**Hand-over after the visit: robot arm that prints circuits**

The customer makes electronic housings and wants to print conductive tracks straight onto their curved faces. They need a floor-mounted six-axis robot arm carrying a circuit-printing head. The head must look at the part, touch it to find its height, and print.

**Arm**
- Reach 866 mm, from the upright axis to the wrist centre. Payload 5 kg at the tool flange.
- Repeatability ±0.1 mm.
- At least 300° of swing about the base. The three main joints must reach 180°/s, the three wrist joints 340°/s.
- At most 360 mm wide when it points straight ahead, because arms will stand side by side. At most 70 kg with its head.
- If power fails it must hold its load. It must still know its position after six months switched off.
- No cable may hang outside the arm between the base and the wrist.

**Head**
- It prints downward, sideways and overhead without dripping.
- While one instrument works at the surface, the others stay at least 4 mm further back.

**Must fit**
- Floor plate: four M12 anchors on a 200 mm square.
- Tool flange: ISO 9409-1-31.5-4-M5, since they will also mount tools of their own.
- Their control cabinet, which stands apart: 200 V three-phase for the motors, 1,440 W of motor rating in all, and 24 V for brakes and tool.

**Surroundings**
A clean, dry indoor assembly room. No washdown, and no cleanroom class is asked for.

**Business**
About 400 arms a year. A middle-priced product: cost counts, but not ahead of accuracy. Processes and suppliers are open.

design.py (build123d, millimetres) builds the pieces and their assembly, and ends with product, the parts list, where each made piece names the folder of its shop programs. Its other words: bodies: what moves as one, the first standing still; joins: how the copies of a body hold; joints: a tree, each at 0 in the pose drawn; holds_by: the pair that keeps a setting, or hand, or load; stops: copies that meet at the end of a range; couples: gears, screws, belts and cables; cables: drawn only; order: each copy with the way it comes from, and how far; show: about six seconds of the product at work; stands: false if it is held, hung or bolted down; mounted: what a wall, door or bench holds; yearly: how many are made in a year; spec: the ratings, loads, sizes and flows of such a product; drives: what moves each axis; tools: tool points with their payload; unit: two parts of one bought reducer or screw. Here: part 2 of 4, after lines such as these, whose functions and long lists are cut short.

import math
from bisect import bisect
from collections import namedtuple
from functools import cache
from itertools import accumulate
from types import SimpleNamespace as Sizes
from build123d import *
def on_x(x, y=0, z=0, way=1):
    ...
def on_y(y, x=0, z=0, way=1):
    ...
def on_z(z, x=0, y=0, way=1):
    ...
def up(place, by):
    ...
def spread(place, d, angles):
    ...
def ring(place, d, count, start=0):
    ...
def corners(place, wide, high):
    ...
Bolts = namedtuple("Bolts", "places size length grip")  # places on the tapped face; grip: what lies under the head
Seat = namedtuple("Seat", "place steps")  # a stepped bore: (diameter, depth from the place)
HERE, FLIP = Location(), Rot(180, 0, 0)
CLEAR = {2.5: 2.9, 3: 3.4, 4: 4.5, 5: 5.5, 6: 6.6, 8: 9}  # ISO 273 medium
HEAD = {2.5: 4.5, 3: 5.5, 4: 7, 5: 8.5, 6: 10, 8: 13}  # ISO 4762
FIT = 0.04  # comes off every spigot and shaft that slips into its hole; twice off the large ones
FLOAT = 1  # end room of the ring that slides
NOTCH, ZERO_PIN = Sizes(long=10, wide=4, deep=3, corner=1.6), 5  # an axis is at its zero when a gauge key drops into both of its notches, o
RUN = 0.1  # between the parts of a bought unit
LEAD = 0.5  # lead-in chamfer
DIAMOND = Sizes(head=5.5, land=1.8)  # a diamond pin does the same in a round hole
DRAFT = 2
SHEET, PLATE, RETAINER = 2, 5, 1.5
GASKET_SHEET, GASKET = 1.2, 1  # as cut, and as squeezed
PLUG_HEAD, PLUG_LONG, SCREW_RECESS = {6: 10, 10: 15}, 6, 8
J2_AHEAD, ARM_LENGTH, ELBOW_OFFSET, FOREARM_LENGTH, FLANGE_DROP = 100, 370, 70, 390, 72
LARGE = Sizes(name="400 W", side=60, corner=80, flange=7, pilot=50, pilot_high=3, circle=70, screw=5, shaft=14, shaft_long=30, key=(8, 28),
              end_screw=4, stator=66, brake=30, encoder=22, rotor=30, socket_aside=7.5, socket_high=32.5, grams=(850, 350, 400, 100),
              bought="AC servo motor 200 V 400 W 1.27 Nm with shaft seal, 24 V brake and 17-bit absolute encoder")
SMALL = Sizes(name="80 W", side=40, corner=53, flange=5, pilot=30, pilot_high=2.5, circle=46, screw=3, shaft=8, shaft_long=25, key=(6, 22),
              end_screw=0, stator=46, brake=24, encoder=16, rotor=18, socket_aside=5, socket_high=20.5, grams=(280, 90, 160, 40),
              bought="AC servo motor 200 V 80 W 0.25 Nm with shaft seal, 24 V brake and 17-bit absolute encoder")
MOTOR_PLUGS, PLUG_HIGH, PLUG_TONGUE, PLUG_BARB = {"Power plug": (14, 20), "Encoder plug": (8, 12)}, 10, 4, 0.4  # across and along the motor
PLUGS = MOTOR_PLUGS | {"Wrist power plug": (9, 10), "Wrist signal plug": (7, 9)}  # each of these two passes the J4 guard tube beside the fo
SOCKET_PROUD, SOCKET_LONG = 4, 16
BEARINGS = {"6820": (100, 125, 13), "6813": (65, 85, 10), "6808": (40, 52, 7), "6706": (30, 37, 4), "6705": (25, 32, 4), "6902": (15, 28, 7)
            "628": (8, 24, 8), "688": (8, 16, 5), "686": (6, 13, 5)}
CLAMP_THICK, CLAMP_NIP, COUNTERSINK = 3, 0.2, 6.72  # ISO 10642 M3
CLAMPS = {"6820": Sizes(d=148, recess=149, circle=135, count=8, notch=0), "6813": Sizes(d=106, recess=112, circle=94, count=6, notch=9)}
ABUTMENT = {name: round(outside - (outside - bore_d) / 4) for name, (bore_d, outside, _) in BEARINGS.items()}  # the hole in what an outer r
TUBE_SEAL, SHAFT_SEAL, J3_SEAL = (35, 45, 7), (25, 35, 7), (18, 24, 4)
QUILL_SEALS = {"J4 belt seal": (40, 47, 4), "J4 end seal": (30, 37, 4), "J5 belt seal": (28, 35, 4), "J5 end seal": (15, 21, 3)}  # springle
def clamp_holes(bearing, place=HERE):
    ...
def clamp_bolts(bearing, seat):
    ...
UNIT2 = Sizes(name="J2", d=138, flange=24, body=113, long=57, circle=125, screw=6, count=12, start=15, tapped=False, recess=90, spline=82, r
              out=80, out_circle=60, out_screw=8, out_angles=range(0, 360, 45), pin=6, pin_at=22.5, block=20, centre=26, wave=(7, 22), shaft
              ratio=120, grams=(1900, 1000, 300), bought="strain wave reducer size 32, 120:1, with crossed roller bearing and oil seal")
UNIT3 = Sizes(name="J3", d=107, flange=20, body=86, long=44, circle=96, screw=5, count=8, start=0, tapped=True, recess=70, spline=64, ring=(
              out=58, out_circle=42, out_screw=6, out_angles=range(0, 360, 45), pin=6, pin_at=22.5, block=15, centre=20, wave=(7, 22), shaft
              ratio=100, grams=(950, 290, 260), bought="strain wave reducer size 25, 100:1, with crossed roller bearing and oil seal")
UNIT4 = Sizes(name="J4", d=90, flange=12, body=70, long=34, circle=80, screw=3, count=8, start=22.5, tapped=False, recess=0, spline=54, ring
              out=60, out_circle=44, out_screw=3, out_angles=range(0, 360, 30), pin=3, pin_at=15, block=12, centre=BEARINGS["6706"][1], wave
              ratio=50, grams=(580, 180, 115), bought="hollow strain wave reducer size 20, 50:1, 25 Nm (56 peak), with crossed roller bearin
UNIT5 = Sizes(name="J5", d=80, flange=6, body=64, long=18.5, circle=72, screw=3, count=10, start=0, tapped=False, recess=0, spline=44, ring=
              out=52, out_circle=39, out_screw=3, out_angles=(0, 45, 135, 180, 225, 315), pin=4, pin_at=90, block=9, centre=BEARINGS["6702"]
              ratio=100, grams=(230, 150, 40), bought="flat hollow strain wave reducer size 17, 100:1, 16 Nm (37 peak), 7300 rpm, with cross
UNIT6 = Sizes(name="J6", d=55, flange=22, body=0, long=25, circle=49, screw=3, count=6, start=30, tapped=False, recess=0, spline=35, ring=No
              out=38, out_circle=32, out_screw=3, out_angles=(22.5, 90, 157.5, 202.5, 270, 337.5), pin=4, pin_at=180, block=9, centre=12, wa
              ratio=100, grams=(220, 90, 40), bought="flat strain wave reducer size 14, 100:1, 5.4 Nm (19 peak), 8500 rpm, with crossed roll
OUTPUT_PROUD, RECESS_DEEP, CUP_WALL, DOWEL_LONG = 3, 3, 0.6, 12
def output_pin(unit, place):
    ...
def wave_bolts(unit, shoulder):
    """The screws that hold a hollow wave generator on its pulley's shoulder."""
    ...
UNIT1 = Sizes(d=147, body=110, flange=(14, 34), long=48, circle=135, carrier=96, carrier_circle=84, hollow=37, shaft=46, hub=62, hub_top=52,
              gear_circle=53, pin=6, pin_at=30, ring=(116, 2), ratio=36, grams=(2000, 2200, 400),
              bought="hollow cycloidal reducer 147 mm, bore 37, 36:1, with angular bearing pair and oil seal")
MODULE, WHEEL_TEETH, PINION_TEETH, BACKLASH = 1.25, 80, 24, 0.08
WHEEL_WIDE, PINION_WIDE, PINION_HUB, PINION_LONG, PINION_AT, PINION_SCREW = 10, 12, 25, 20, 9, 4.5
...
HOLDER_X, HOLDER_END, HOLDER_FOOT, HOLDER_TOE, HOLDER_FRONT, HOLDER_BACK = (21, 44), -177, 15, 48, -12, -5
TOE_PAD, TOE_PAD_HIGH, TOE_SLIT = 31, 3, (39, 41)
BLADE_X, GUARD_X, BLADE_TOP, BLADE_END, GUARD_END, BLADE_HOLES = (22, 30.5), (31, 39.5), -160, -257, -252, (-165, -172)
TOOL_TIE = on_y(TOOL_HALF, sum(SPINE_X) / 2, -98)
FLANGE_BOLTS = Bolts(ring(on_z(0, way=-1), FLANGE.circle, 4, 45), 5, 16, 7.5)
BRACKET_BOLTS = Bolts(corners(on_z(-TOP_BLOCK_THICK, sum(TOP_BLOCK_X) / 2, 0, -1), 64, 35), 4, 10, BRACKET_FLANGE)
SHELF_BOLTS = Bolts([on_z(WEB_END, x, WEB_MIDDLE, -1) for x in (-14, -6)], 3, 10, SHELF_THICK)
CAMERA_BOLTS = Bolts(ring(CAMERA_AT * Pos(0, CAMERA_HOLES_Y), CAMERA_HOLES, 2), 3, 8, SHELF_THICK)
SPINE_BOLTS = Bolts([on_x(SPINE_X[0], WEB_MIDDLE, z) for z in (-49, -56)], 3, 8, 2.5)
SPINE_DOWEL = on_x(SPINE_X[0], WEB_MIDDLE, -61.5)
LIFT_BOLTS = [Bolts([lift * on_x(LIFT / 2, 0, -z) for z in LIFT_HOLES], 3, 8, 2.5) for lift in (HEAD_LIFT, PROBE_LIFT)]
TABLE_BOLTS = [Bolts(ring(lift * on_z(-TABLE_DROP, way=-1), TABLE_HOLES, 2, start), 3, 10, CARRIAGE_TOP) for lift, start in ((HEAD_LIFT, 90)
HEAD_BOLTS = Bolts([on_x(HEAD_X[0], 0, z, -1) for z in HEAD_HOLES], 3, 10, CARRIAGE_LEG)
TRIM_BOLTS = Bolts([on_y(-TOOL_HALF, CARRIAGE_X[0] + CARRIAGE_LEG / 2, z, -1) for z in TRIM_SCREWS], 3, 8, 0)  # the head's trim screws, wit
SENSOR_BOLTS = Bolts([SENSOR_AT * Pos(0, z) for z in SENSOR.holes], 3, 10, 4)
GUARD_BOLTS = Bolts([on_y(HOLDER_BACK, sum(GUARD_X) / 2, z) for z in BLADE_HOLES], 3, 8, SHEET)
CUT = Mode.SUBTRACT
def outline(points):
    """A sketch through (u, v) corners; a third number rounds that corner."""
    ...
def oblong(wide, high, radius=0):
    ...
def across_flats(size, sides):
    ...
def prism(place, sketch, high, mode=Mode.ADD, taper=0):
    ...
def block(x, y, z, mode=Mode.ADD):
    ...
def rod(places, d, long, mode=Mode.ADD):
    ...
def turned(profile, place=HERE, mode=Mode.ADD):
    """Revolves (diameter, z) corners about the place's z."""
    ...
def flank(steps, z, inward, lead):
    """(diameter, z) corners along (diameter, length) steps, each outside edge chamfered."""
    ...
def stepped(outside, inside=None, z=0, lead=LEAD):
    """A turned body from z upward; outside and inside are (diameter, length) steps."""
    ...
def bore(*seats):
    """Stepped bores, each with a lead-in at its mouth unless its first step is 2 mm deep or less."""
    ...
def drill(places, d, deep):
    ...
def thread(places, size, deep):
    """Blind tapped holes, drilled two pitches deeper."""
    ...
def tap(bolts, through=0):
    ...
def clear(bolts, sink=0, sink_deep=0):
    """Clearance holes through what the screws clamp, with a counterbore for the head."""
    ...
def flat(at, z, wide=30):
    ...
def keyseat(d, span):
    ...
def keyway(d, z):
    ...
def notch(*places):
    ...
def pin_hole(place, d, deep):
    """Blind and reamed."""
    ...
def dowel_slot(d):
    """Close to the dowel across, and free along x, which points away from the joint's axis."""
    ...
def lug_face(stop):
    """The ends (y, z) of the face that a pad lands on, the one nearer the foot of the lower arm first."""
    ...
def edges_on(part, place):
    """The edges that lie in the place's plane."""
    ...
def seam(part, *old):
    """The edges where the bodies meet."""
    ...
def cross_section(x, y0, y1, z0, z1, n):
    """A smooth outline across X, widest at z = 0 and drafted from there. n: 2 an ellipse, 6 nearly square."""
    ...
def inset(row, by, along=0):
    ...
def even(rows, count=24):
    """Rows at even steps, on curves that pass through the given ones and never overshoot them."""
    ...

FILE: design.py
def lofted(rows, frame, wall=0, start=0, end=0):
    """A loft through rows, or the room inside its wall. start, end: the radius of that end's edge."""
    rows = [inset(rows[0], wall, wall), *(inset(r, wall) for r in rows[1:-1]), inset(rows[-1], wall, -wall)]
    arc = [math.radians(a) for a in range(10, 91, 10)]
    first, last = ([inset(row, (r - wall) * (1 - math.sin(a)), way * (r - wall) * (math.cos(arc[0]) - math.cos(a))) for a in arc] if r else [row]
                   for row, r, way in ((rows[0], start, 1), (rows[-1], end, -1)))
    add(Solid.make_loft([frame * cross_section(*r) for r in even(first + rows[1:-1] + last[::-1])]))


# ======== Skins: the outer shape of each casting
@cache
def base_skin():
    with BuildPart() as box:
        prism(Pos(0, BOX_BACK - 62, 0), oblong(BOX_WIDE, 138, 12), BOX_HIGH, taper=DRAFT)
        fillet(edges_on(box, on_z(BOX_HIGH)), 6)
    with BuildPart() as lug:
        prism(on_z(STOP_LUG_HIGH, 0, STOP_RADIUS, -1), oblong(*STOP_LUG, 3), STOP_LUG_HIGH - BOX_HIGH + 1, taper=-DRAFT)
    with BuildPart() as part:
        add(box.part)
        column = turned([(0, 0), (COLUMN, 0), (COLUMN_TOP, BASE_HIGH), (0, BASE_HIGH)], Rot(0, 0, 90))
        fillet(seam(part, box.part, column), 4)
        turned([(0, DECK + 2), (WELL, DECK + 2, 4), (WELL + 2, BASE_HIGH), (0, BASE_HIGH)], Rot(0, 0, 90), CUT)
        add(lug.part)
        fillet([e for e in edges_on(part, on_z(BOX_HIGH)) if e.distance_to(lug.part) < 1e-3], 3)
        prism(HERE, oblong(FOOT, FOOT, 20), FOOT_HIGH, taper=DRAFT)
    return part.part


@cache
def shoulder_skin():
    with BuildPart() as tower:
        prism(on_x(-UPRIGHT_IN, way=-1), outline([(-y, *rest) for y, *rest in TOWER]), TOWER_OUT - UPRIGHT_IN, taper=DRAFT)
        fillet(edges_on(tower, on_x(-TOWER_OUT)), 8)
    with BuildPart() as upright:
        prism(on_x(UPRIGHT_IN), outline(UPRIGHT), CAP_SEAM - 3 - UPRIGHT_IN, taper=DRAFT)
        fillet(edges_on(upright, on_x(CAP_SEAM - 3)), 8)
        wide, high, thick = EYE_BOSS
        prism(EYES[1] * on_x(UPRIGHT_IN - EYE_X, 0, 3 - high / 2), oblong(wide, high, 4), thick, taper=DRAFT)
    with BuildPart() as boss:
        b, tip = STOP_BOSS, STOP_RADIUS + STOP_BOSS.half
        for s in (-1, 1):
            prism(on_x(0, -(tip + b.root) / 2, (b.low + b.high) / 2, s), oblong(tip - b.root, b.high - b.low, 5), b.half, taper=DRAFT)
            fillet(edges_on(boss, on_x(s * b.half)), 3)
    with BuildPart() as part:
        lofted(SHOULDER_ROWS, SHOULDER_FRAME, end=14)
        add([tower.part, upright.part, boss.part])
        for stop, lug in zip(J2_STOPS, J2_LUGS):
            prism(on_x(lug.x[0]), outline(lug_face(stop) + lug.roots), lug.x[1] - lug.x[0])
        inner = ARM_HALF + LOBE_GAP
        turned([(0, inner), (BARREL, inner), (DOME.rim, DOME_SEAM), (0, DOME_SEAM)], on_j2(0, -1) * Rot(0, 0, -120))
        turned([(0, inner), (BARREL, inner), (BARREL + 10, UPRIGHT_IN - 1, 6), (BARREL + 7, CAP_SEAM, 4), (0, CAP_SEAM)], on_j2(0) * Rot(0, 0, -60))
        prism(on_z(HOOD_FACE, 0, J1_MOTOR_Y, -1), oblong(*HOOD_FLANGE, 16), 18)
        for place in (FRONT_LID, SIDE_LID):
            prism(up(place, -16), oblong(LID_SIZE[0] + 4, LID_SIZE[1] + 4, 8), 16, taper=3)
    return part.part


@cache
def lower_arm_skin():
    side = [(PANEL_HALF, -PANEL_DEEP, 14), (RAIL_IN, -RAIL_DEEP, 10), (ARM_HALF + 1, -RAIL_DEEP, 8)]
    side += [(x, -y, r) for x, y, r in side[::-1]]
    with BuildPart() as part:
        frame = prism(HERE, outline(side + [(-x, -y, r) for x, y, r in side]), ARM_LENGTH)
        ends = [turned([(0, -100), (d, -100), (d, 100), (0, 100)], on_x(0, 0, z) * Rot(0, 0, turn)) for d, z, turn in ((BARREL, 0, -90), (LOBE, ARM_LENGTH, 90))]
        fillet(seam(part, frame, *ends), 10)
        block((-ARM_HALF, ARM_HALF), (-100, 100), (-100, 500), Mode.INTERSECT)
        half = CHEEK_IN + 1
        fork = outline([(-half, CROTCH, CROTCH_ROUND), (half, CROTCH, CROTCH_ROUND), (half, 480), (-half, 480)])
        half += 2.5
        mouth = outline([(-half, CROTCH - 2.5, CROTCH_ROUND + 2.5), (half, CROTCH - 2.5, CROTCH_ROUND + 2.5), (half, 480), (-half, 480)])
        loft([on_y(-80) * mouth, on_y(0) * fork, on_y(80) * mouth], ruled=True, mode=CUT)
        rod([on_x(x, 0, ARM_LENGTH, s) * Rot(0, 0, 90) for s, x in zip((-1, 1), FORK)], DRUM + 2, 5)
    return part.part


def elbow_box(wall=0):
    """The box of the elbow with its chin, drafted both ways from the J3 axis."""
    half, corner = ELBOW_HALF - wall, ELBOW_CORNER - wall
    with BuildPart() as part:
        for way in (-1, 1):
            top = ELBOW_OFFSET + 26 - wall
            prism(on_y(0, way=way), outline([(-half, wall - CHIN, corner), (half, wall - CHIN, corner), (half, top, corner), (-half, top, corner)]), ELBOW_FRONT - wall, taper=1.5)
            fillet(edges_on(part, on_y(way * (ELBOW_FRONT - wall))), ELBOW_EDGE - wall)
    return part.part


@cache
def elbow_skin():
    with BuildPart() as part:
        add(box := elbow_box())
        nose = turned([(0, -NOSE_END), (NOSE, -NOSE_END), (NOSE_ROOT, 0), (TAIL_CAP.rim, TAIL), (0, TAIL)], on_y(0, 0, ELBOW_OFFSET) * Rot(0, 0, 90))
        fillet(seam(part, box, nose), 2.5)
        rod(on_x(-DRUM_HALF) * Rot(0, 0, -90), DRUM, 2 * DRUM_HALF)
        turned([(0, 2), (PORT_BOSS - 2, 2, 3), (PORT_BOSS + 2, -14), (0, -14)], NOSE_PORT)
        prism(on_x(J3_LUG.x[1]), outline([*lug_face(J3_STOPS[0]), *lug_face(J3_STOPS[1])[::-1], (*J3_LUG.root, 4)]), J3_LUG.x[0] - J3_LUG.x[1])
    return part.part


def cheek_outline(less=0):
    """The forearm's side, seen from its cover: u runs toward the wrist."""
    nose, half, back = CHEEK_NOSE - less, CHEEK_HALF - less, CHEEK_BACK - less
    return outline([(nose, -nose, nose - 0.1), (nose, nose, nose - 0.1), (-back, half, CHEEK_CORNER - less), (-back, -half, CHEEK_CORNER - less)])


@cache
def forearm_skin():
    with BuildPart() as cheek:
        prism(on_x(-CHEEK_INNER, way=-1), cheek_outline(), CHEEK_OUT - CHEEK_INNER)
        fillet(edges_on(cheek, on_x(-CHEEK_INNER)), 5)
    with BuildPart() as part:
        lofted(FOREARM_ROWS, FOREARM_FRAME, start=FOREARM_EDGE)
        block((-100, -CHEEK_OUT), (0, NECK), (-60, 60), CUT)
        add(cheek.part)
        turned([(0, 0), (NOSE, 0), (NOSE, -9), (NOSE - 16, -16), (0, -16)], on_y(NECK))
        prism(FOREARM_LID * FLIP, oblong(*(side + 1 for side in FOREARM_LID_SIZE), 8), 42, taper=-DRAFT)
    return part.part


@cache
def wrist_skin():
    with BuildPart() as part:
        barrel = turned([(0, -50), (WRIST_BARREL + 1, -50), (WRIST_TIP, WRIST_RIGHT), (0, WRIST_RIGHT)], on_x(0) * Rot(0, 0, 90))
        cone = turned([(0, 0), (CONE_TOP, 0), (CONE_END, -CONE_DROP), (0, -CONE_DROP)])
        fillet(seam(part, barrel, cone), CONE_BLEND)
        block((-60, -WRIST_LEFT), (-50, 50), (-60, 50), CUT)
    return part.part


def cap_profile(cap, wall=0):
    waist, at = cap.waist
    return [(0, 0), (cap.rim - 2 * wall, 0), (waist - 2 * wall, at - wall / 3, 14 - wall), (cap.crown - wall, cap.high - wall, 12 - wall), (0, cap.high - wall)]


def bulge(wall=0):
    """The raised part of the forearm's cover, over the two belts."""
    with BuildPart() as part:
        foot = outline([(-y, z, r) for y, z, r in BULGE])
        prism(HERE, offset(foot, -wall, mode=Mode.PRIVATE) if wall else foot, BULGE_HIGH - wall, taper=BULGE_SLOPE)
        fillet(edges_on(part, on_z(BULGE_HIGH - wall)), 6.5 - wall)
    return part.part


# ======== Rooms: the cored hollows of the castings
def base_room():
    with BuildPart() as part:
        prism(PANEL * FLIP, oblong(*BOX_ROOM), BOX_BACK)
        prism(HERE, outline(BOX_PLAN + [(-x, *rest) for x, *rest in BOX_PLAN[::-1]]), BOX_HIGH, Mode.INTERSECT)
        inside = COLUMN - 2 * BASE_WALL
        turned([(0, -1), (HATCH, -1), (HATCH, BASE_FLOOR, FLOOR_ROUND), (inside - 1, BASE_FLOOR, 5), (inside - 8, DECK_UNDER, 6), (0, DECK_UNDER)])
        prism(PANEL * Pos(0, -12, -90), oblong(PANEL_WINDOW[0] - 6, 68, 10), 40)
        prism(up(PANEL, -12), oblong(*PANEL_WINDOW, 8), 24)
        drill([up(BASE_EARTH, 2)], 12, 4)
    return part.part


def shoulder_room():
    with BuildPart() as part:
        lofted(SHOULDER_ROWS, SHOULDER_FRAME, SHOULDER_WALL, end=14)
        turned([(0, TURNTABLE), (164, TURNTABLE), (160, 174, 6), (130, 176, 3), (126, MOTOR_FLOOR - 2, 6), (0, MOTOR_FLOOR - 2)], mode=CUT)
        rod(on_z(TURNTABLE, 0, J1_MOTOR_Y), LARGE.corner + 2, MOTOR_FLOOR + 2 - TURNTABLE, CUT)
        prism(on_x(6 - TOWER_OUT), outline(TOWER_WAY), TOWER_OUT - UPRIGHT_IN - 12)
        lip, floor = DOME_SEAM - 9, JOURNAL_FACE + 2
        turned([(0, ARM_HALF), (100, ARM_HALF), (100, floor), (154, floor, 3), (153, lip), (129, lip), (129, DOME_SEAM + 1), (0, DOME_SEAM + 1)], on_j2(0, -1))
        prism(on_z(HOOD_FACE + 1, 0, J1_MOTOR_Y, -1), oblong(*HOOD_WINDOW, 12), 20)
        for place in (FRONT_LID, SIDE_LID):
            prism(up(place, -22), oblong(*LID_WINDOW, 8), 23)
    return part.part


def lower_arm_room():
    with BuildPart() as part:
        left, web, seat = 22 - ARM_HALF, J2_FACE - BARREL_WEB, J2_INPUT + UNIT2.flange
        turned([(0, -ARM_HALF - 1), (118, -ARM_HALF - 1), (118, left), (BARREL_ROOM, left, 4), (BARREL_ROOM, web, 4), (104, web), (104, J2_FACE + 2), (UNIT2.d - 5, J2_FACE + 2),
                (UNIT2.d - 5, seat), (BARREL_ROOM, seat, 4), (BARREL_ROOM, ARM_HALF + 1), (0, ARM_HALF + 1)], on_x(0) * Rot(0, 0, -90))
        drill([ARM_ZEROS[0] * Pos(2.5, 0, -LEAD)], ZERO_BOSS, ZERO_BOSS)
        wide, inner = 2 * CHANNEL_HALF, 10 - J3_LEDGE
        for x, z, across in (((inner, LOBE_FLOOR + 2), (92, CROTCH - ARM_WALL), wide), ((inner, web - 5), (50, 110), wide),
                             ((LOBE_FLOOR + 2, ARM_HALF + 1), (CHANNEL_FROM, ARM_LENGTH), wide), ((-ARM_HALF - 1, -LOBE_FLOOR - 2), (J3_MOTOR_Z, ARM_LENGTH), wide - 3),
                             ((-ARM_HALF - 1, -J3_LEDGE - 2), (CHANNEL_FROM + 3, CROTCH - 4), wide - 3), ((-J3_LEDGE - 2, inner), (J3_MOTOR_Z - 48, J3_MOTOR_Z + 33), wide - 3)):
            prism(on_x(x[0], 0, sum(z) / 2), oblong(across, z[1] - z[0], 5), x[1] - x[0])
        prism(ARM_TIE * Pos(-ARM_TIE_BOSS, 0, 1.5 - ARM_TIE_BOSS), oblong(3 * ARM_TIE_BOSS, ARM_TIE_BOSS, 5), ARM_TIE_BOSS, CUT)
        for s in (-1, 1):
            turned([(0, CHEEK_IN - 3), (64, CHEEK_IN - 3), (64, LOBE_FLOOR + 2), (LOBE_ROOM, LOBE_FLOOR + 2), (LOBE_ROOM, ARM_HALF + 1), (0, ARM_HALF + 1)], on_x(0, 0, ARM_LENGTH, s) * Rot(0, 0, 90))
    return part.part


def motor_window(place):
    """Lets a small motor and its sockets through the wall behind its plate."""
    prism(up(place, -10), oblong(*MOTOR_WINDOW, 4), 14)
    prism(place * Pos(0, SOCKET_WINDOW[1] / 2, -10), oblong(*SOCKET_WINDOW, 2), 14)


def tail_ledge(beyond=1):
    """Fills one side of the tail's opening, for the harness bracket's foot."""
    with BuildPart() as part:
        prism(BRACKET_AT * Pos(0, -TAIL_LEDGE - 10, -12), oblong(TAIL_OPENING, 20), 12 + beyond)
    return part.part


def elbow_room():
    axis = on_y(0, 0, ELBOW_OFFSET) * Rot(0, 0, 90)
    with BuildPart() as part:
        add(elbow_box(ELBOW_WALL))
        rod(up(TAIL_FACE, -15), NOSE, 15, CUT)
        turned([(0, -NOSE_END - 1), (UNIT4.d - 5, -NOSE_END - 1), (UNIT4.d - 5, -J4_FLOOR - 2), (J4_HOUSING.d + 4, -J4_FLOOR - 2), (J4_HOUSING.d + 4, 11 - J4_FLOOR), (NOSE - 9, 11 - J4_FLOOR, 4),
                (NOSE - 8, TAIL - 15.5, 4), (TAIL_OPENING, TAIL - 15.5), (TAIL_OPENING, TAIL + 1), (0, TAIL + 1)], axis)
        web = J3_OUTPUT + ELBOW_WEB + 2
        turned([(0, -DRUM_HALF), (120, -DRUM_HALF), (120, -32, 4), (100, -32), (100, web, 5), (0, web)], on_x(0) * Rot(0, 0, -90), CUT)
        rod(on_x(BEARING3_BOSS[1]) * Rot(0, 0, -90), BEARING3_BOSS[0], DRUM_HALF, CUT)
        add(tail_ledge(), mode=CUT)
        block((-ELBOW_HALF, ELBOW_HALF), (-CHIN_FACE - 2, BULKHEAD - CHIN_FACE), (-CHIN_SEAM - 1, -CHIN), CUT)
        motor_window(J4_MOTOR)
    return part.part


def forearm_room():
    with BuildPart() as part:
        lofted(FOREARM_ROWS, FOREARM_FRAME, FOREARM_WALL, start=FOREARM_EDGE)
        block((-100, 6 - WRIST_LEDGE), (0, NECK), (-60, 60), CUT)
        prism(up(WRIST_POCKET, 2), oblong(WRIST_POCKET_SIZE[0] - 4, WRIST_POCKET_SIZE[1] - 4, 5), 10)
        for place in (J5_MOTOR, J6_MOTOR):
            motor_window(place)
        prism(up(FOREARM_LID, -24), oblong(*FOREARM_WINDOW, 6), 25)
        turned([(0, 1), (UNIT5.d - 5, 1), (UNIT5.d - 5, -11), (UNIT5.body - 5, -11), (UNIT5.body - 5, -22), (0, -22)], UNIT5_SEAT.place)
        rod(on_y(FOREARM_FRONT - 1), ACCESS_HOLE - 6, 10)
    return part.part


# ======== Castings
def make_base():
    with BuildPart() as part:
        add(base_skin())
        block((-BOX_WIDE, BOX_WIDE), (BOX_BACK, BOX_BACK + 20), (-1, BASE_HIGH), CUT)
        add(base_room(), mode=CUT)
        bore(BASE_SEAT, HATCH_SEAT)
        feet = corners(on_z(FOOT_HIGH), FOOT_HOLES, FOOT_HOLES)  # for M12 anchors
        drill(feet, FOOT_HOLE, FOOT_HIGH)
        drill(feet, *FOOT_SPOT)
        drill([on_z(FOOT_HIGH, s * FOOT_DOWEL_X, -FOOT_HOLES / 2) for s in (-1, 1)], FOOT_DOWEL, FOOT_HIGH)
        clear(CARRIER_BOLTS, 16, 5)
        tap(HATCH_BOLTS, through=10)
        tap(PANEL_BOLTS, through=11)
        spot(BASE_EARTH, 16)
        thread([BASE_EARTH], 4, 8)
        prism(J1_PIN * FLIP, dowel_slot(UNIT1.pin), DECK - DECK_UNDER, CUT)
        notch(BASE_NOTCH)
    return part.part


def spot(place, d):
    """A spot face that ends at the place."""
    rod(place, d, 4, CUT)


def port(place, wall):
    """A spot-faced hole for an M6 plug, tapped through the wall."""
    spot(place, PLUG_HEAD[6] + 1)
    drill([place], 6, wall)

def make_shoulder():
    with BuildPart() as part:
        add(shoulder_skin())
        add(shoulder_room(), mode=CUT)
        bore(CASE_SEAT, SEAL_SEAT, J1_MOTOR_SEAT, JOURNAL2_SEAT, HUB_SEAT)
        for bolts in (CASE_BOLTS, J1_MOTOR_BOLTS, HUB_BOLTS, CAP_BOLTS):
            tap(bolts)
        for bolts in (HOOD_BOLTS, JOURNAL2_BOLTS, DOME_BOLTS):
            tap(bolts, through=11)
        for bolts in LID_BOLTS:
            tap(bolts, through=20)
        for place in EYES:
            spot(place, EYE_BOLT.collar + 2)
        thread(EYES, EYE_BOLT.size, EYE_BOLT.long + 2)
        for place in J1_PORTS + SPARE_THREADS[1:]:
            port(place, 10)
        spot(SPARE_THREADS[0], PLUG_HEAD[6] + 1)
        thread(SPARE_THREADS[:1], 6, PLUG_LONG + 2)
        spot(STOP_FACE, STOP_SLEEVE[1] + 2)
        drill([STOP_FACE], STOP_PIN.d, STOP_BOSS.high - STOP_BOSS.low)
        drill([HUB_SEAT.place * J2_ZERO], ZERO_PIN, CAP_SEAM - ARM_HALF)
        notch(SHOULDER_NOTCH)
    return part.part


def make_lower_arm():
    with BuildPart() as part:
        add(lower_arm_skin())
        add(lower_arm_room(), mode=CUT)
        bore(UNIT2_SEAT, RING2_SEAT, BEARING2_SEAT, *LOBE_SEATS)
        prism(J3_POCKET, oblong(*J3_POCKET_SIZE, POCKET_ROUND), ARM_HALF - J3_LEDGE, CUT)
        tap(UNIT2_BOLTS, through=BARREL_WEB)
        tap(clamp_bolts("6820", BEARING2_SEAT))
        rod(on_x(-CHEEK_IN, 0, ARM_LENGTH), UNIT3_RECESS, CHEEK_IN + FORK[0], CUT)
        clear(UNIT3_BOLTS)
        pin_hole(ARM_ZEROS[0], ZERO_PIN, 8)
        drill(ARM_ZEROS[1:], ZERO_PIN, LOBE_FLOOR - CHEEK_IN)
        spot(RAIL_THREADS, RAIL_SPOT.d)
        thread(RAIL_THREADS, 3, 6)
        tap(JOURNAL3_BOLTS, through=LOBE_FLOOR - CHEEK_IN)
        tap(J3_PLATE_BOLTS, through=10)
        for bolts in ARM_COVER_BOLTS:
            tap(bolts)
        for place in ARM_BUMPERS:
            spot(place, BUMPER.d + 1)
        spot(ARM_TIE, 9)
        thread([ARM_TIE], 3, 6)
        thread(ARM_BUMPERS, BUMPER.stud, BUMPER.stud_long + 2)
    return part.part


def make_elbow():
    with BuildPart() as part:
        add(elbow_skin())
        block((-DRUM, DRUM), (-NOSE_END, -CHIN_FACE), (-CHIN_SEAM, -CHIN - 1), CUT)
        add(elbow_room(), mode=CUT)
        bore(UNIT3_ROOM, UNIT3_SEAT, WEB_SEAT, RING3_SEAT, BEARING3_SEAT, UNIT4_SEAT)
        drill([BEARING3_SEAT.place], *ELBOW_WAY)
        clear(OUTPUT3_BOLTS)
        drill([WEB_PORT], 10, ELBOW_WEB)
        for bolts in (UNIT4_BOLTS, TAIL_BOLTS, HARNESS_BOLTS, clamp_bolts("6813", BEARING3_SEAT)):
            tap(bolts)
        spot(ELBOW_POST, 8.5)
        thread([ELBOW_POST], 3, 6)
        for bolts in (J4_PLATE_BOLTS, CHIN_BOLTS):
            tap(bolts, through=BULKHEAD)
        spot(NOSE_PORT, PORT_CAP + 2)
        for place in (NOSE_PORT, ELBOW_PORT):
            port(place, 15)
        prism(J3_PIN, dowel_slot(UNIT3.pin), ELBOW_WEB, CUT)
        pin_hole(ELBOW_ZERO, ZERO_PIN, 8)
        notch(ELBOW_NOTCH)
    return part.part


def make_forearm():
    with BuildPart() as part:
        add(forearm_skin())
        add(forearm_room(), mode=CUT)
        prism(WRIST_POCKET, oblong(*WRIST_POCKET_SIZE, POCKET_ROUND), CHEEK_OUT - WRIST_LEDGE, CUT)
        bore(UNIT5_SEAT, NECK_SEAT)
        rod(on_y(NECK - NECK_WEB, way=-1), ACCESS_HOLE, NECK - FOREARM_FRONT, CUT)
        drill([NECK_SEAT.place], TUBE4.d + 1, NECK_WEB)
        clear(OUTPUT4_BOLTS)
        for bolts in (UNIT5_BOLTS, NOSE_BOLT, FOREARM_LID_BOLTS):
            tap(bolts, through=16)
        for bolts in WRIST_PLATE_BOLTS:
            tap(bolts, through=6)
        tap(SIDE_COVER_BOLTS)
        tap(SOCKET_PLATE_BOLTS, through=8)
        for place in CHEEK_PORTS:
            port(place, 14)
        prism(J4_PIN, dowel_slot(UNIT4.pin), NECK_WEB, CUT)
        notch(NECK_NOTCH, CHEEK_NOTCH)
    return part.part


def make_wrist():
    with BuildPart() as part:
        add(wrist_skin())
        bore(GEAR_SEAT, OUTPUT5_SEAT, CROSS_SEAT, UNIT6_SEAT, J6_SHAFT_SEAT)
        clear(OUTPUT5_BOLTS)
        tap(UNIT6_BOLTS)
        tap(WRIST_CAP_BOLTS)
        port(WRIST_PORT, 9)
        prism(J5_PIN, dowel_slot(UNIT5.pin), OUTPUT5_BOLTS.grip, CUT)
        notch(BARREL_NOTCH)
    return part.part


# ======== Cast covers
def cap_casting(cap):
    with BuildPart() as room:
        turned(cap_profile(cap, COVER_WALL), Rot(0, 0, cap.angles[0] - 45))
        for place in spread(HERE, cap.circle + 5, cap.angles):
            turned([(0, 0), (cap.recess + 12, 0), (cap.recess + 15, cap.high), (0, cap.high)], place, CUT)
    with BuildPart() as part:
        turned(cap_profile(cap), Rot(0, 0, cap.angles[0] - 45))
        add(room.part, mode=CUT)
    return part.part


def drilled_cap(cap):
    with BuildPart() as part:
        add(cap_casting(cap))
        clear(Bolts(spread(HERE, cap.circle, cap.angles), 4, 0, cap.grip), cap.recess, cap.high)
    return part.part


def make_shoulder_dome():
    return drilled_cap(DOME)


def make_shoulder_cap():
    return drilled_cap(CAP)


def make_elbow_cap():
    return drilled_cap(TAIL_CAP)


def hood_casting():
    shells = []
    for wall in (0, COVER_WALL):
        with BuildPart() as shell:
            prism(HERE, oblong(HOOD_SIZE[0] - 2 * wall, HOOD_SIZE[1] - 2 * wall, 18 - wall), HOOD_HIGH - wall, taper=DRAFT)
            fillet(edges_on(shell, on_z(HOOD_HIGH - wall)), 12 - wall)
        shells.append(shell.part)
    with BuildPart() as part:
        flange = prism(HERE, oblong(*HOOD_FLANGE, 16), COVER_WALL + 1, taper=DRAFT)
        add(shells[0])
        fillet(seam(part, flange, shells[0]), 2)
        add(shells[1], mode=CUT)
    return part.part


def make_motor_hood():
    with BuildPart() as part:
        add(hood_casting())
        clear(HOOD_BOLTS._replace(places=corners(HERE, *HOOD_HOLES)), 8, 2)
    return part.part


def chin_casting(stock=0):
    with BuildPart() as room:
        add(elbow_box(CHIN_WALL))
        for s, place in zip((-1, 1), CHIN_BOLTS.places):
            turned([(0, -3), (22, -3), (24, 30), (0, 30)], Pos(4 * s, 0) * place, CUT)
    with BuildPart() as part:
        add(elbow_box())
        ears = oblong(CHIN_EARS, 2 * CHIN)
        add(prism(on_y(3 - CHIN_FACE, way=-1), ears, 30, Mode.PRIVATE, DRAFT) & turned([(0, -DRUM), (DRUM, -DRUM), (DRUM, DRUM), (0, DRUM)], on_x(0), Mode.PRIVATE))
        block((-DRUM, DRUM), (-NOSE_END, stock - CHIN_FACE), (stock - CHIN_SEAM - LEAD, -CHIN - 1), Mode.INTERSECT)
        add(room.part, mode=CUT)
    return part.part


def make_chin_cover():
    with BuildPart() as part:
        add(chin_casting())
        clear(CHIN_BOLTS, SCREW_RECESS, 20)
    return part.part


def side_cover_casting():
    with BuildPart() as part:
        flange = prism(HERE, cheek_outline(LEAD), SIDE_COVER_WALL + LEAD, taper=5)
        add(raised := bulge())
        fillet(seam(part, flange, raised), 2)
        add(bulge(SIDE_COVER_WALL), mode=CUT)
    return part.part


def make_side_cover():
    with BuildPart() as part:
        add(side_cover_casting())
        clear(SIDE_COVER_BOLTS._replace(places=[Pos(-y, z) for y, z in SIDE_COVER_HOLES], grip=SIDE_COVER_WALL), 6.2, 2)
    return part.part


# ======== Plates, lids and gaskets
def flat_plate(sketch, thick, *holes, windows=()):
    """holes: (diameter, [(u, v) or place, ...])."""
    with BuildPart() as part:
        prism(HERE, sketch, thick)
        for d, spots in holes:
            rod([p if isinstance(p, Location) else Pos(*p) for p in spots], d, thick, CUT)
        for window in windows:
            prism(HERE, window, thick, CUT)
    return part.part


def make_upper_arm_cover():
    with BuildSketch() as keyhole:
        foot = COVER_SEAM + COVER_GAP / 2
        add(outline([(-COVER_HALF, foot, 3), (COVER_HALF, foot, 3), (COVER_HALF, ARM_LENGTH), (-COVER_HALF, ARM_LENGTH)]))
        with Locations((0, ARM_LENGTH)):
            Circle(LOBE / 2 - LEAD)
        fillet(keyhole.vertices().filter_by_position(Axis.Y, foot + 20, ARM_LENGTH - 20), 20)
    return flat_plate(keyhole.sketch, SHEET, (CLEAR[4], UPPER_COVER_HOLES))


def make_lower_arm_cover():
    top = COVER_SEAM - COVER_GAP / 2
    return flat_plate(Pos(0, (top + COVER_FOOT) / 2) * oblong(2 * COVER_HALF + 1, top - COVER_FOOT, 3), SHEET, (CLEAR[4], LOWER_COVER_HOLES))


def make_lid():
    return flat_plate(oblong(*LID_SIZE, 6), SHEET, (CLEAR[4], corners(HERE, *LID_HOLES)))


def make_forearm_lid():
    return flat_plate(oblong(*FOREARM_LID_SIZE, 8), SHEET, (CLEAR[3], corners(HERE, *FOREARM_LID_HOLES)))


def make_socket_plate():
    return flat_plate(oblong(*SOCKET_PLATE_SIZE), SOCKET_PLATE_THICK, (CLEAR[3], corners(HERE, *SOCKET_PLATE_HOLES)), (TOOL_SOCKET.thread, [TOOL_SOCKET.at]), (3, [HERE]))


def make_socket_gasket():
    return flat_plate(oblong(*SOCKET_PLATE_SIZE), GASKET_SHEET, (CLEAR[3], corners(HERE, *SOCKET_PLATE_HOLES)), (ACCESS_HOLE, [HERE]))


def socket_window(kind):
    return oblong(*(size + 2 * RUN for size in PLUGS[f"{kind} plug"]), 1)


def make_harness_bracket():
    """A Z of sheet: a foot on the elbow's tail face, a shelf for the tie, and a head that arches over the J4 bundle with five sockets."""
    b = HARNESS_BRACKET
    with BuildPart() as part:
        under, front = b.shelf - SHEET, b.head - SHEET
        side = [(b.toe, 0), (under, 0, SHEET), (under, front, 2 * SHEET), (b.crown, front), (b.crown, b.head), (b.shelf, b.head, SHEET), (b.shelf, SHEET, 2 * SHEET), (b.toe, SHEET)]
        prism(on_x(-b.crown), outline(side), 2 * b.crown)
        prism(on_z(front), outline(BRACKET_EDGE + [(-x, *rest) for x, *rest in BRACKET_EDGE[::-1]]), SHEET - front, Mode.INTERSECT)
        prism(on_z(front, 0, b.shelf), oblong(*b.arch), SHEET + b.relief, CUT)
        for kind, place in WRIST_LEADS:
            prism(up(place, front), socket_window(kind), SHEET, CUT)
        rod(BRACKET_HOLES, CLEAR[3], SHEET, CUT)
        drill([TAIL_TIE], 3, SHEET)
    return part.part


def make_hatch():
    return flat_plate(Circle(HATCH_SEAT.steps[0][0] / 2 - LEAD), SHEET, (CLEAR[4], ring(HERE, HATCH_CIRCLE, 4, 45)))


def make_panel():
    return flat_plate(oblong(*PANEL_SIZE, 5), PANEL_THICK, (CLEAR[4], PANEL_HOLES), *((s.body + 1, [s.at]) for s in SOCKETS), (4, [EARTH_AT]), (TIE_POST.screw, [TIE_POST.at]),
                      (3, SOCKET_SCREWS + BOARD_SCREWS + BATTERY_SCREWS))


def make_panel_gasket():
    return flat_plate(oblong(*PANEL_SIZE, 5), GASKET_SHEET, (CLEAR[4], PANEL_HOLES), windows=[oblong(*PANEL_WINDOW, 8)])


def make_elbow_gasket():
    return flat_plate(Circle(TAIL_CAP.rim / 2 - LEAD), GASKET_SHEET, (TAIL_OPENING, [HERE]), (CLEAR[4], spread(HERE, TAIL_CAP.circle, TAIL_CAP.angles)))


def make_side_gasket():
    return flat_plate(cheek_outline(1), GASKET_SHEET, (CLEAR[3], [(-y, z) for y, z in SIDE_COVER_HOLES]), windows=[offset(outline([(-y, z, r) for y, z, r in BULGE]), -2)])


def make_j3_motor_plate():
    middle = Pos(0, J3_PLATE_SHIFT)
    slots = [p * SlotOverall(CLEAR[4] + SLOT_PLAY, CLEAR[4], rotation=90) for p in corners(middle, *J3_SLOTS)]
    return flat_plate(middle * oblong(*J3_PLATE, 6), PLATE, (LARGE.pilot + LEAD, [HERE]), (LARGE.screw, ring(HERE, LARGE.circle, 4, 45)), windows=slots)


def make_wrist_motor_plate():
    slots = [p * SlotOverall(CLEAR[3] + SLOT_PLAY - 1, WRIST_SLOT) for p in corners(HERE, *WRIST_SLOTS)]
    notches = [Pos(0, s * WRIST_PLATE[1] / 2) * oblong(*WRIST_NOTCH, 3) for s in (-1, 1)]
    return flat_plate(oblong(*WRIST_PLATE, 4), PLATE, (SMALL.pilot + LEAD, [HERE]), (SMALL.screw, ring(HERE, SMALL.circle, 4, 45)), windows=slots + notches)


# ======== Turned pieces of the joints
def guard_tube(tube):
    with BuildPart() as part:
        stepped([(tube.d, tube.below), (tube.flange - 2 * FIT, tube.thick), (tube.d, tube.above)], tube.bore, -tube.below)
    return part.part


def make_j1_guard_tube():
    return guard_tube(TUBE1)


def make_j4_guard_tube():
    return guard_tube(TUBE4)


def make_stop_pin():
    p, sleeve = STOP_PIN, STOP_SLEEVE[2]
    with BuildPart() as part:
        stepped([(p.d + p.tight, p.seated + sleeve), (p.head, p.head_high)], z=-p.seated)
    return part.part


def journal(sizes, bearing, reach, bolts, tie_at=None):
    """The reducer alone locates the joint, so the bearing's inner ring slides on this journal. Two threads in the flange hold its liner, and jack it out."""
    bore_d, _, wide = BEARINGS[bearing]
    with BuildPart() as part:
        stepped([(bore_d - FIT / 2, wide + FLOAT), (sizes.spigot - 2 * FIT, reach - FLOAT), (sizes.flange, sizes.thick)], sizes.bore, -reach - wide)
        rod(ring(HERE, sizes.circle, 2, sizes.jack), bolts.size, sizes.thick, CUT)
        clear(bolts._replace(places=ring(HERE, sizes.circle, len(bolts.places))))
        if tie_at:
            rod(tie_at, 3, sizes.thick, CUT)
    return part.part


def make_j2_journal():
    return journal(JOURNAL2, "6820", JOURNAL2_REACH, JOURNAL2_BOLTS, JOURNAL_TIE)


def make_j3_journal():
    return journal(JOURNAL3, "6813", JOURNAL3_REACH, JOURNAL3_BOLTS)


def liner(sizes, bearing, reach, bolts, tie_at=None):
    """It ends beyond the journal, and its mouth is flared: the harness meets no steel."""
    long, way = sizes.thick + reach + BEARINGS[bearing][2] + LINER, sizes.bore - 2 * LINER
    tube, flange = sizes.bore - RUN, sizes.flange + 2 * LINER
    with BuildPart() as part:
        turned([(way + 1, -long), (tube - 0.6, -long), (tube, 0.3 - long), (tube, 0), (flange, 0), (flange, LINER - LEAD), (flange - 1, LINER),
                (way + 4, LINER), (way + 1.2, LINER - 0.6), (way, LINER - 2), (way, 1 - long)])
        rod(ring(HERE, sizes.circle, len(bolts.places)), HEAD[bolts.size] + 0.7, LINER, CUT)
        rod(ring(HERE, sizes.circle, 2, sizes.jack), CLEAR[bolts.size], LINER, CUT)
        if tie_at:
            rod(tie_at, CLEAR[3], LINER, CUT)
    return part.part


def make_j2_liner():
    return liner(JOURNAL2, "6820", JOURNAL2_REACH, JOURNAL2_BOLTS, JOURNAL_TIE)


def make_j3_liner():
    return liner(JOURNAL3, "6813", JOURNAL3_REACH, JOURNAL3_BOLTS)


def bearing_clamp(name):
    c, sunk = CLAMPS[name], (COUNTERSINK - CLEAR[3]) / 2
    with BuildPart() as part:
        rod(HERE, c.d, CLAMP_THICK)
        rod(HERE, ABUTMENT[name], CLAMP_THICK, CUT)
        for place in clamp_holes(name):
            turned([(0, 0), (CLEAR[3], 0), (CLEAR[3], CLAMP_THICK - sunk), (COUNTERSINK, CLAMP_THICK), (0, CLAMP_THICK)], place, CUT)
        if c.notch:  # lets the zero pin by
            rod(Pos(c.d / 2, 0), c.notch, CLAMP_THICK, CUT)
    return part.part


def make_j2_clamp_ring():
    return bearing_clamp("6820")


def make_j3_clamp_ring():
    return bearing_clamp("6813")


def make_j2_hub():
    reach = CAP_SEAM - J2_OUTPUT
    with BuildPart() as part:
        stepped([(UNIT2.centre - FIT, RECESS_DEEP), (HUB.spigot - 2 * FIT, reach), (HUB.flange, HUB.thick)],
                [(10, RECESS_DEEP + HUB.web), (HUB.pocket, reach + HUB.thick - HUB.web)], -RECESS_DEEP)
        rod(ring(HERE, UNIT2.out_circle, len(UNIT2.out_angles)), CLEAR[UNIT2.out_screw], HUB.web, CUT)
        pin_hole(output_pin(UNIT2, HERE) * FLIP, UNIT2.pin, DOWEL_LONG - DIAMOND.head)  # blind, so that the pin can't walk out
        clear(HUB_BOLTS._replace(places=ring(on_z(reach), HUB.circle, 8, 22.5)))
    return part.part


def make_j2_motor_flange():
    pilot, spigot = LARGE.pilot_high + LEAD, RECESS_DEEP - 0.2
    with BuildPart() as part:
        stepped([(UNIT2.d - 5 * FIT, ADAPTER_THICK), (UNIT2.recess - FIT, spigot)],
                [(LARGE.pilot, pilot), SHAFT_SEAL[1:], (SHAFT_SEAL[0] + 4, ADAPTER_THICK + spigot - pilot - SHAFT_SEAL[2])])
        rod(ring(HERE, UNIT2.circle, UNIT2.count, UNIT2.start), CLEAR[UNIT2.screw], ADAPTER_THICK, CUT)
        thread(ring(FLIP, LARGE.circle, 4, 45), LARGE.screw, 10)
    return part.part


def make_j3_input_housing():
    _, outside, wide = BEARINGS["6902"]
    spigot, lip = LOBE_FLOOR - CHEEK_IN + RECESS_DEEP - 0.2, J3_SEAL[2] + LEAD
    with BuildPart() as part:
        stepped([(UNIT3.d, INPUT_HOUSING_THICK), (UNIT3.recess - FIT, spigot), (outside + 8, lip + 2 * wide - INPUT_HOUSING_THICK - spigot)],
                [(outside, 2 * wide), (J3_SEAL[1], lip)], -INPUT_HOUSING_THICK)
        drill(ring(HERE, UNIT3.circle, UNIT3.count), CLEAR[UNIT3.screw], INPUT_HOUSING_THICK)
    return part.part

def make_j4_input_housing():
    h, (_, outside, wide) = J4_HOUSING, BEARINGS["6808"]
    wet = [h.room, QUILL_SEALS["J4 belt seal"][1:], h.web]
    with BuildPart() as part:
        stepped([(UNIT4.d - 2 * FIT, h.flange), (h.d, h.long - h.flange)], [*wet, (ABUTMENT["6808"], h.long - wide - sum(long for _, long in wet)), (outside, wide)])
        rod(ring(HERE, UNIT4.circle, UNIT4.count, UNIT4.start), CLEAR[UNIT4.screw], h.flange, CUT)
        tap(J4_RETAINER_BOLTS)
        drill(J4_GREASE_WAYS, h.way, UNIT4.d / 3)
    return part.part


def make_j5_input_housing():
    h, (_, outside, wide) = J5_HOUSING, BEARINGS["6705"]
    holes, seal = ring(HERE, UNIT5.circle, UNIT5.count), QUILL_SEALS["J5 belt seal"][1:]
    with BuildPart() as part:
        stepped([(UNIT5.d - FIT, h.thick), (h.boss, wide + h.lip + seal[1] - h.thick)], [(outside, wide), (ABUTMENT["6705"], h.lip), seal], lead=0.3)
        rod(holes, CLEAR[UNIT5.screw], h.thick, CUT)
        rod([up(p, h.web) for p in holes[1:]], h.sink, h.thick, CUT)
    return part.part


def retainer(u, bearing, windows=()):
    """Clamped by the unit's own screws, it keeps the input bearings' outer rings in their seat."""
    return flat_plate(Circle(u.d / 2 - 0.3), RETAINER, (ABUTMENT[bearing], [HERE]), (CLEAR[u.screw], ring(HERE, u.circle, u.count, u.start)), windows=windows)


def make_j3_retainer():
    return retainer(UNIT3, "6902")


def make_j4_retainer():
    return flat_plate(Circle(J4_HOUSING.d / 2), RETAINER, (ABUTMENT["6808"], [HERE]), (CLEAR[3], ring(HERE, J4_HOUSING.circle, 4)))


def make_j5_retainer():
    long = UNIT5.d - 2 * J5_GREASE.inner
    return retainer(UNIT5, "6705", [p * SlotOverall(long, J5_GREASE.wide) for p in spread(HERE, UNIT5.d, J5_GREASE.angles)])


def make_j6_retainer():
    return retainer(UNIT6, "688")


def shaft(sizes):
    with BuildPart() as part:
        stepped(sizes.steps, z=sizes.start, lead=0.3)
        for span in sizes.flats:
            flat(sizes.flat, span)
        if sizes.key:
            keyseat(sizes.d, sizes.key)
        if sizes.end_screw:
            thread([on_z(sizes.start + sum(long for _, long in sizes.steps))], sizes.end_screw, 2.5 * sizes.end_screw)
    return part.part


def make_j3_input_shaft():
    return shaft(J3_SHAFT)


def make_cross_shaft():
    return shaft(CROSS_SHAFT)


def make_j6_input_shaft():
    return shaft(J6_SHAFT)


def spur(teeth, turn):
    """Involute teeth of 20 degrees; turn: the first tooth's angle from +x, in pitches."""
    pitch, press = MODULE * teeth / 2, math.radians(20)
    base, root, tip = pitch * math.cos(press), pitch - 1.25 * MODULE, pitch + MODULE
    involute = lambda a: math.tan(a) - a
    half = lambda r: (math.pi * MODULE / 2 - BACKLASH) / (2 * pitch) + involute(press) - involute(math.acos(min(base / r, 1)))
    at = lambda r, a: (r * math.cos(a), r * math.sin(a))
    radii, step = [root + (tip - root) * k / 4 for k in range(5)], 2 * math.pi / teeth
    with BuildSketch(mode=Mode.PRIVATE) as sketch:
        with BuildLine():
            for a in ((k + turn) * step for k in range(teeth)):
                for s in (-1, 1):
                    Spline([at(r, a + s * half(r)) for r in radii])
                ThreePointArc(at(tip, a - half(tip)), at(tip, a), at(tip, a + half(tip)))
                Line(at(root, a + half(root)), at(root, a + step - half(root)))
        make_face()
    return sketch.sketch


def make_j1_wheel():
    with BuildPart() as part:
        prism(HERE, spur(WHEEL_TEETH, 0), WHEEL_WIDE)
        turned([(0, 0), *flank([(UNIT1.pilot, WHEEL_WIDE)], 0, -1, LEAD), (0, WHEEL_WIDE)], mode=CUT)
        rod(ring(HERE, UNIT1.gear_circle, 4), CLEAR[4], WHEEL_WIDE, CUT)
    return part.part


def make_j1_pinion():
    hub = PINION_LONG - PINION_WIDE
    with BuildPart() as part:
        rod(HERE, PINION_HUB, hub)
        prism(on_z(hub), spur(PINION_TEETH, 0.5), PINION_WIDE)
        turned([(0, 0), *flank([(LARGE.shaft, PINION_LONG)], 0, -1, LEAD), (0, PINION_LONG)], mode=CUT)
        keyway(LARGE.shaft, (0, PINION_LONG))
        rod(on_x(0, 0, PINION_SCREW), 4, PINION_HUB, CUT)
    return part.part


def over_teeth(htd, teeth):
    return round(teeth * htd.pitch / math.pi - 2 * htd.under, 2)


def pulley_screw(sizes):
    """How far up the set screw lies that bears on the key: in the hub, or else amid the teeth."""
    return sizes.htd.rim + (sizes.htd.face + sizes.hub[0][1] / 2 if sizes.hub else sizes.htd.face / 2)


def pulley_section(htd, teeth):
    r, lean = over_teeth(htd, teeth) / 2, math.radians(GROOVE_FLANK)
    flanks = [(k * math.cos(lean) - htd.root * math.sin(lean), k * math.sin(lean) + htd.root * math.cos(lean)) for k in (0, htd.deep)]
    with BuildSketch(mode=Mode.PRIVATE) as groove:
        with BuildLine():
            sides = Polyline(*flanks, *((u, -v) for u, v in flanks[::-1]))
            ThreePointArc(sides @ 1, (-htd.root, 0), sides @ 0)
        make_face()
    with BuildSketch(mode=Mode.PRIVATE) as section:
        Circle(r)
        with PolarLocations(r - htd.deep + htd.root, teeth):
            add(groove.sketch, mode=CUT)
        fillet([v for v in section.vertices() if math.hypot(v.X, v.Y) > r - 1e-3], htd.tip)
    return section.sketch


def pulley(sizes):
    htd, d = sizes.htd, over_teeth(sizes.htd, sizes.teeth)
    with BuildSketch() as grooves:
        Circle(d)
        add(pulley_section(htd, sizes.teeth), mode=CUT)
    with BuildPart() as part:
        stepped([*sizes.quill, (d + RIM_OVER, htd.rim), (d, htd.face), *sizes.hub], sizes.bore, lead=0.3)
        prism(on_z(sum(long for _, long in sizes.quill) + htd.rim), grooves.sketch, htd.face, CUT)
        if sizes.quill:
            tap(wave_bolts(sizes.unit, on_z(sizes.journal, way=-1)))
        else:
            keyway(sizes.bore, (0, d))
            rod(on_x(0, 0, pulley_screw(sizes)), sizes.screw[0], d, CUT)
    return part.part


def make_j3_pulley():
    return pulley(PULLEYS["J3 pulley"])


def make_j4_pulley():
    return pulley(PULLEYS["J4 pulley"])


def make_j5_pulley():
    return pulley(PULLEYS["J5 pulley"])


def make_wrist_pulley():
    return pulley(PULLEYS["Wrist pulley"])


def make_motor_pulley():
    return pulley(PULLEYS["Motor pulley"])


def make_wrist_cap():
    with BuildPart() as part:
        end = TAIL_SEAT.place.position.Z
        stepped([(TAIL_BOSS, -end - RECESS_DEEP), (GEAR_ROOM - FIT, RECESS_DEEP), (WRIST_TIP, WRIST_CAP)], z=end, lead=0.8)
        bore(TAIL_SEAT)
        thread([up(WRIST_TIE, WRIST_CAP)], 3, 6)
        clear(WRIST_CAP_BOLTS._replace(places=ring(HERE, WRIST_CAP_CIRCLE, 3, WRIST_CAP_START)))
    return part.part


def make_end_ring():
    web = END_RING_DROP - J6_INPUT - UNIT6.flange
    high = END_RING_DROP - CONE_DROP - LEAD
    with BuildPart() as part:
        stepped([(CONE_END, high)], [(FLANGE.d + 0.4, web), (UNIT6.d, high - web)], lead=0.3)
        clear(Bolts(ring(on_z(web, way=-1), UNIT6.circle, UNIT6.count, UNIT6.start), 3, 0, END_RING_WEB), 6, web)
        notch(RING_NOTCH)
    return part.part


def make_tool_flange():  # ISO 9409-1-31.5-4-M5
    with BuildPart() as part:
        stepped([(FLANGE.d - FIT / 2, FLANGE.thick), (UNIT6.centre - FIT, RECESS_DEEP)], lead=0.3)
        bore(Seat(FLIP, [(FLANGE.recess, FLANGE.recess_deep)]))
        rod(ring(HERE, FLANGE.circle, 4, 45), FLANGE.screw, FLANGE.thick, CUT)
        rod(Pos(FLANGE.circle / 2, 0), FLANGE.pin, FLANGE.thick, CUT)
        clear(OUTPUT6_BOLTS, FLANGE_SINK, FLANGE.thick)
        prism(J6_PIN, dowel_slot(UNIT6.pin), FLANGE.thick, CUT)
        notch(FLANGE_NOTCH)
    return part.part


# ======== The tool's frame
def make_top_block():
    with BuildPart() as part:
        prism(on_z(-TOP_BLOCK_THICK, sum(TOP_BLOCK_X) / 2), oblong(TOP_BLOCK_X[1] - TOP_BLOCK_X[0], 2 * TOP_BLOCK_HALF, 5), TOP_BLOCK_THICK)
        chamfer(edges_on(part, HERE), TOP_BLOCK_BEVEL)
        turned([(0, 0), (FLANGE.recess - FIT, 0), (FLANGE.recess - FIT, RECESS_DEEP - LEAD), (FLANGE.recess - FIT - 2 * LEAD, RECESS_DEEP), (0, RECESS_DEEP)])
        clear(FLANGE_BOLTS, 9.5, TOP_BLOCK_THICK)
        drill([Pos(FLANGE.circle / 2, 0)], FLANGE.pin + FIT / 2, TOP_BLOCK_THICK)
        tap(BRACKET_BOLTS)
    return part.part


def make_tool_bracket():
    top, (left, right) = -TOP_BLOCK_THICK - BRACKET_FLANGE, WEB_X
    with BuildPart() as part:
        block((TOP_BLOCK_X[0], right), (-TOP_BLOCK_HALF, TOP_BLOCK_HALF), (top, -TOP_BLOCK_THICK))
        web = [(TOP_BLOCK_X[0], top), (right, top), (right, WEB_STEP), (SPINE_X[0], WEB_STEP, 2.6), (SPINE_X[0], WEB_END),
               (left, WEB_END), (left, top - 7), (TOP_BLOCK_X[0], top - 7, 2.6)]
        prism(on_y(WEB_Y[1], way=-1), outline(web), WEB_Y[1] - WEB_Y[0])
        rod([on_y(WEB_Y[0], *p) for p in WEB_HOLES], 3, 20, CUT)
        prism(on_y(WEB_Y[0], *WEB_SLOT), oblong(6, 18, 2.8), 20, CUT)
        rod([up(p, BRACKET_FLANGE) * FLIP for p in BRACKET_BOLTS.places], CLEAR[4], BRACKET_FLANGE, CUT)
        tap(SHELF_BOLTS)
        tap(SPINE_BOLTS)
        pin_hole(SPINE_DOWEL, 3, DOWEL_LONG / 2 + 1)
    return part.part


def make_tool_shelf():
    left = CAMERA_X - CAMERA / 2 - 3
    holes = [(p.position.X, p.position.Y) for p in SHELF_BOLTS.places + CAMERA_BOLTS.places]
    return flat_plate(Pos((left + SPINE_X[0] - LEAD) / 2, 0) * oblong(SPINE_X[0] - LEAD - left, CAMERA + 1, 2), SHELF_THICK, (CLEAR[3], holes))


def make_tool_spine():
    with BuildPart() as part:
        block(SPINE_X, (-TOOL_HALF, TOOL_HALF), SPINE_Z)
        for bolts in (SPINE_BOLTS, *LIFT_BOLTS):
            clear(bolts, 6.2, 4)
        rod(SPINE_DOWEL, 3 + FIT / 2, DOWEL_LONG, CUT)
        thread([TOOL_TIE], 3, 6)
    return part.part


def make_head_carriage():
    top = HEAD_LIFT.position.Z - TABLE_DROP
    with BuildPart() as part:
        block(CARRIAGE_X, (-TOOL_HALF, TOOL_HALF), (top - CARRIAGE_TOP, top))
        block((CARRIAGE_X[0], HEAD_X[0]), (-TOOL_HALF, TOOL_HALF), (CARRIAGE_END, top))
        clear(TABLE_BOLTS[0])
        clear(HEAD_BOLTS)
        tap(TRIM_BOLTS)
    return part.part


def make_probe_holder():
    top, (left, right), foot = PROBE_LIFT.position.Z - TABLE_DROP, HOLDER_X, HOLDER_END + HOLDER_FOOT
    with BuildPart() as part:
        block(HOLDER_X, (HOLDER_FRONT, -HOLDER_FRONT), (top - CARRIAGE_TOP, top))
        prism(on_y(HOLDER_BACK, way=-1), outline([(left, top), (right, top), (right, foot, 3), (HOLDER_TOE, foot), (HOLDER_TOE, HOLDER_END), (left, HOLDER_END)]), HOLDER_BACK - HOLDER_FRONT)
        clear(TABLE_BOLTS[1])
        for x in ((TOE_PAD, TOE_SLIT[0]), (TOE_SLIT[1], HOLDER_TOE)):
            block(x, (HOLDER_FRONT - TOE_PAD_HIGH, HOLDER_FRONT), (HOLDER_END, foot))
        tap(SENSOR_BOLTS, through=HOLDER_BACK - HOLDER_FRONT)
        tap(GUARD_BOLTS)
    return part.part


def strip(x, end):
    return flat_plate(Pos(0, (BLADE_TOP + end) / 2) * oblong(x[1] - x[0], BLADE_TOP - end, 1), SHEET, (CLEAR[3], [(0, z) for z in BLADE_HOLES]))


def make_probe_finger():
    return strip(BLADE_X, BLADE_END)


def make_probe_guard():
    return strip(GUARD_X, GUARD_END)


def make_battery_board():
    return flat_plate(oblong(*BOARD_SIZE), BOARD_THICK, (3.2, corners(HERE, *BOARD_HOLES)))


# ======== Bought: servo motors
def motor_sockets(m):
    """The mouths of the power socket on the brake and of the encoder's socket. Their y runs toward the shaft, as the leads do."""
    middles = (m.stator + m.brake / 2, m.stator + m.brake + m.encoder / 2)
    return {plug: on_y(m.socket_high, s * m.socket_aside, -z) for plug, s, z in zip(MOTOR_PLUGS, (-1, 1), middles)}


def tongue(plug):
    """One cut corner keys it."""
    u, v = (side / 2 - 1.5 for side in PLUGS[plug])
    return outline([(-u, -v), (u, -v), (u, v - 2), (u - 2, v), (-u, v)])


def latch(plug, mouth, mode):
    """The barb that holds a plug in its socket."""
    side = 1.5 - PLUGS[plug][0] / 2
    prism(mouth * on_y(2, way=-1), outline([(side, LEAD - PLUG_TONGUE), (side, -1.5), (side - PLUG_BARB, -1.5), (side - PLUG_BARB, -2)]), 4, mode)


def motor_socket(m, plug):
    mouth, high = motor_sockets(m)[plug], m.socket_high - m.side / 3
    prism(up(mouth, -high), oblong(*MOTOR_PLUGS[plug], 1), high)
    prism(up(mouth, -PLUG_TONGUE - LEAD), tongue(plug), PLUG_TONGUE + LEAD, CUT)
    latch(plug, mouth, CUT)


def make_stator(m):
    with BuildPart() as part:
        prism(on_z(-m.flange), oblong(m.side, m.side), m.flange)
        rod(on_z(-m.flange), m.corner, m.flange, Mode.INTERSECT)
        prism(on_z(-m.stator), across_flats(m.side, 8), m.stator)
        rod(HERE, m.pilot - FIT / 2, m.pilot_high)
        drill(ring(HERE, m.circle, 4, 45), CLEAR[m.screw], m.flange)
        drill([on_z(m.pilot_high)], m.shaft + RUN, 2 * m.stator)
        drill([on_z(-10 + RUN)], m.rotor + 1, m.stator - 18 + 2 * RUN)
    return part.part


def make_rotor(m):
    with BuildPart() as part:
        d = m.shaft - FIT / 2
        stepped([(m.rotor, 2), (d, m.brake), (m.rotor, 4), (d, 12), (m.rotor, m.stator - 18), (d, 10 + m.shaft_long)], z=-m.stator - m.brake - 10, lead=0.3)
        keyseat(m.shaft, m.key)
        if m.end_screw:
            drill([on_z(m.shaft_long)], m.end_screw, 10)
    return part.part


def make_brake(m):
    with BuildPart() as part:
        prism(on_z(-m.stator - m.brake), across_flats(m.side, 8), m.brake)
        motor_socket(m, "Power plug")
        drill([on_z(-m.stator)], m.shaft + 1, m.brake)
        drill([on_z(-m.stator - 4 + RUN)], m.rotor + 1, 4 + 2 * RUN)
    return part.part


def make_encoder(m):
    with BuildPart() as part:
        stepped([(m.side - 6, m.encoder)], z=-m.stator - m.brake - m.encoder, lead=1)
        motor_socket(m, "Encoder plug")
        drill([on_z(-m.stator - m.brake)], m.rotor + 4, 12)
    return part.part


def make_motor_plug(plug):  # the lever that frees its latch is left off
    with BuildPart() as part:
        prism(HERE, oblong(*PLUGS[plug], 1.5), PLUG_HIGH)
        chamfer(edges_on(part, on_z(PLUG_HIGH)), 1)
        prism(on_z(-PLUG_TONGUE), tongue(plug), PLUG_TONGUE)
        chamfer(edges_on(part, on_z(-PLUG_TONGUE)), LEAD)
        latch(plug, HERE, Mode.ADD)
    return part.part


def make_bracket_socket(plug):
    """Its mouth is at z = 0; the sheet lies between its collar and two barbs."""
    wide, long = PLUGS[plug]
    with BuildPart() as part:
        prism(on_z(-SOCKET_LONG), oblong(wide, long, 1), SOCKET_LONG)
        prism(on_z(-SOCKET_PROUD - SHEET, way=-1), oblong(wide + 2, long + 2, 1), 1.5)
        for s in (-1, 1):
            prism(on_x(-2), outline([(s * long / 2, -SOCKET_PROUD), (s * (long / 2 + RUN + PLUG_BARB), -SOCKET_PROUD), (s * long / 2, -1)]), 4)
        prism(on_z(-PLUG_TONGUE - LEAD), tongue(plug), PLUG_TONGUE + LEAD, CUT)
        latch(plug, HERE, CUT)
    return part.part


# ======== Bought: reducers
def ring_groove(place, sizes):
    """A face groove that squeezes its O-ring by a fifth."""
    bore_d, cord = sizes
    turned([(bore_d - 0.4 * cord, 0), (bore_d + 2.4 * cord, 0), (bore_d + 2.4 * cord, -0.8 * cord), (bore_d - 0.4 * cord, -0.8 * cord)], place, CUT)


def race(u, play):
    """The crossed roller track between housing and output."""
    z = u.long - (u.block + OUTPUT_PROUD) / 2
    return [(u.out + play, z - 1.5), (u.out + 3 + play, z), (u.out + play, z + 1.5)]
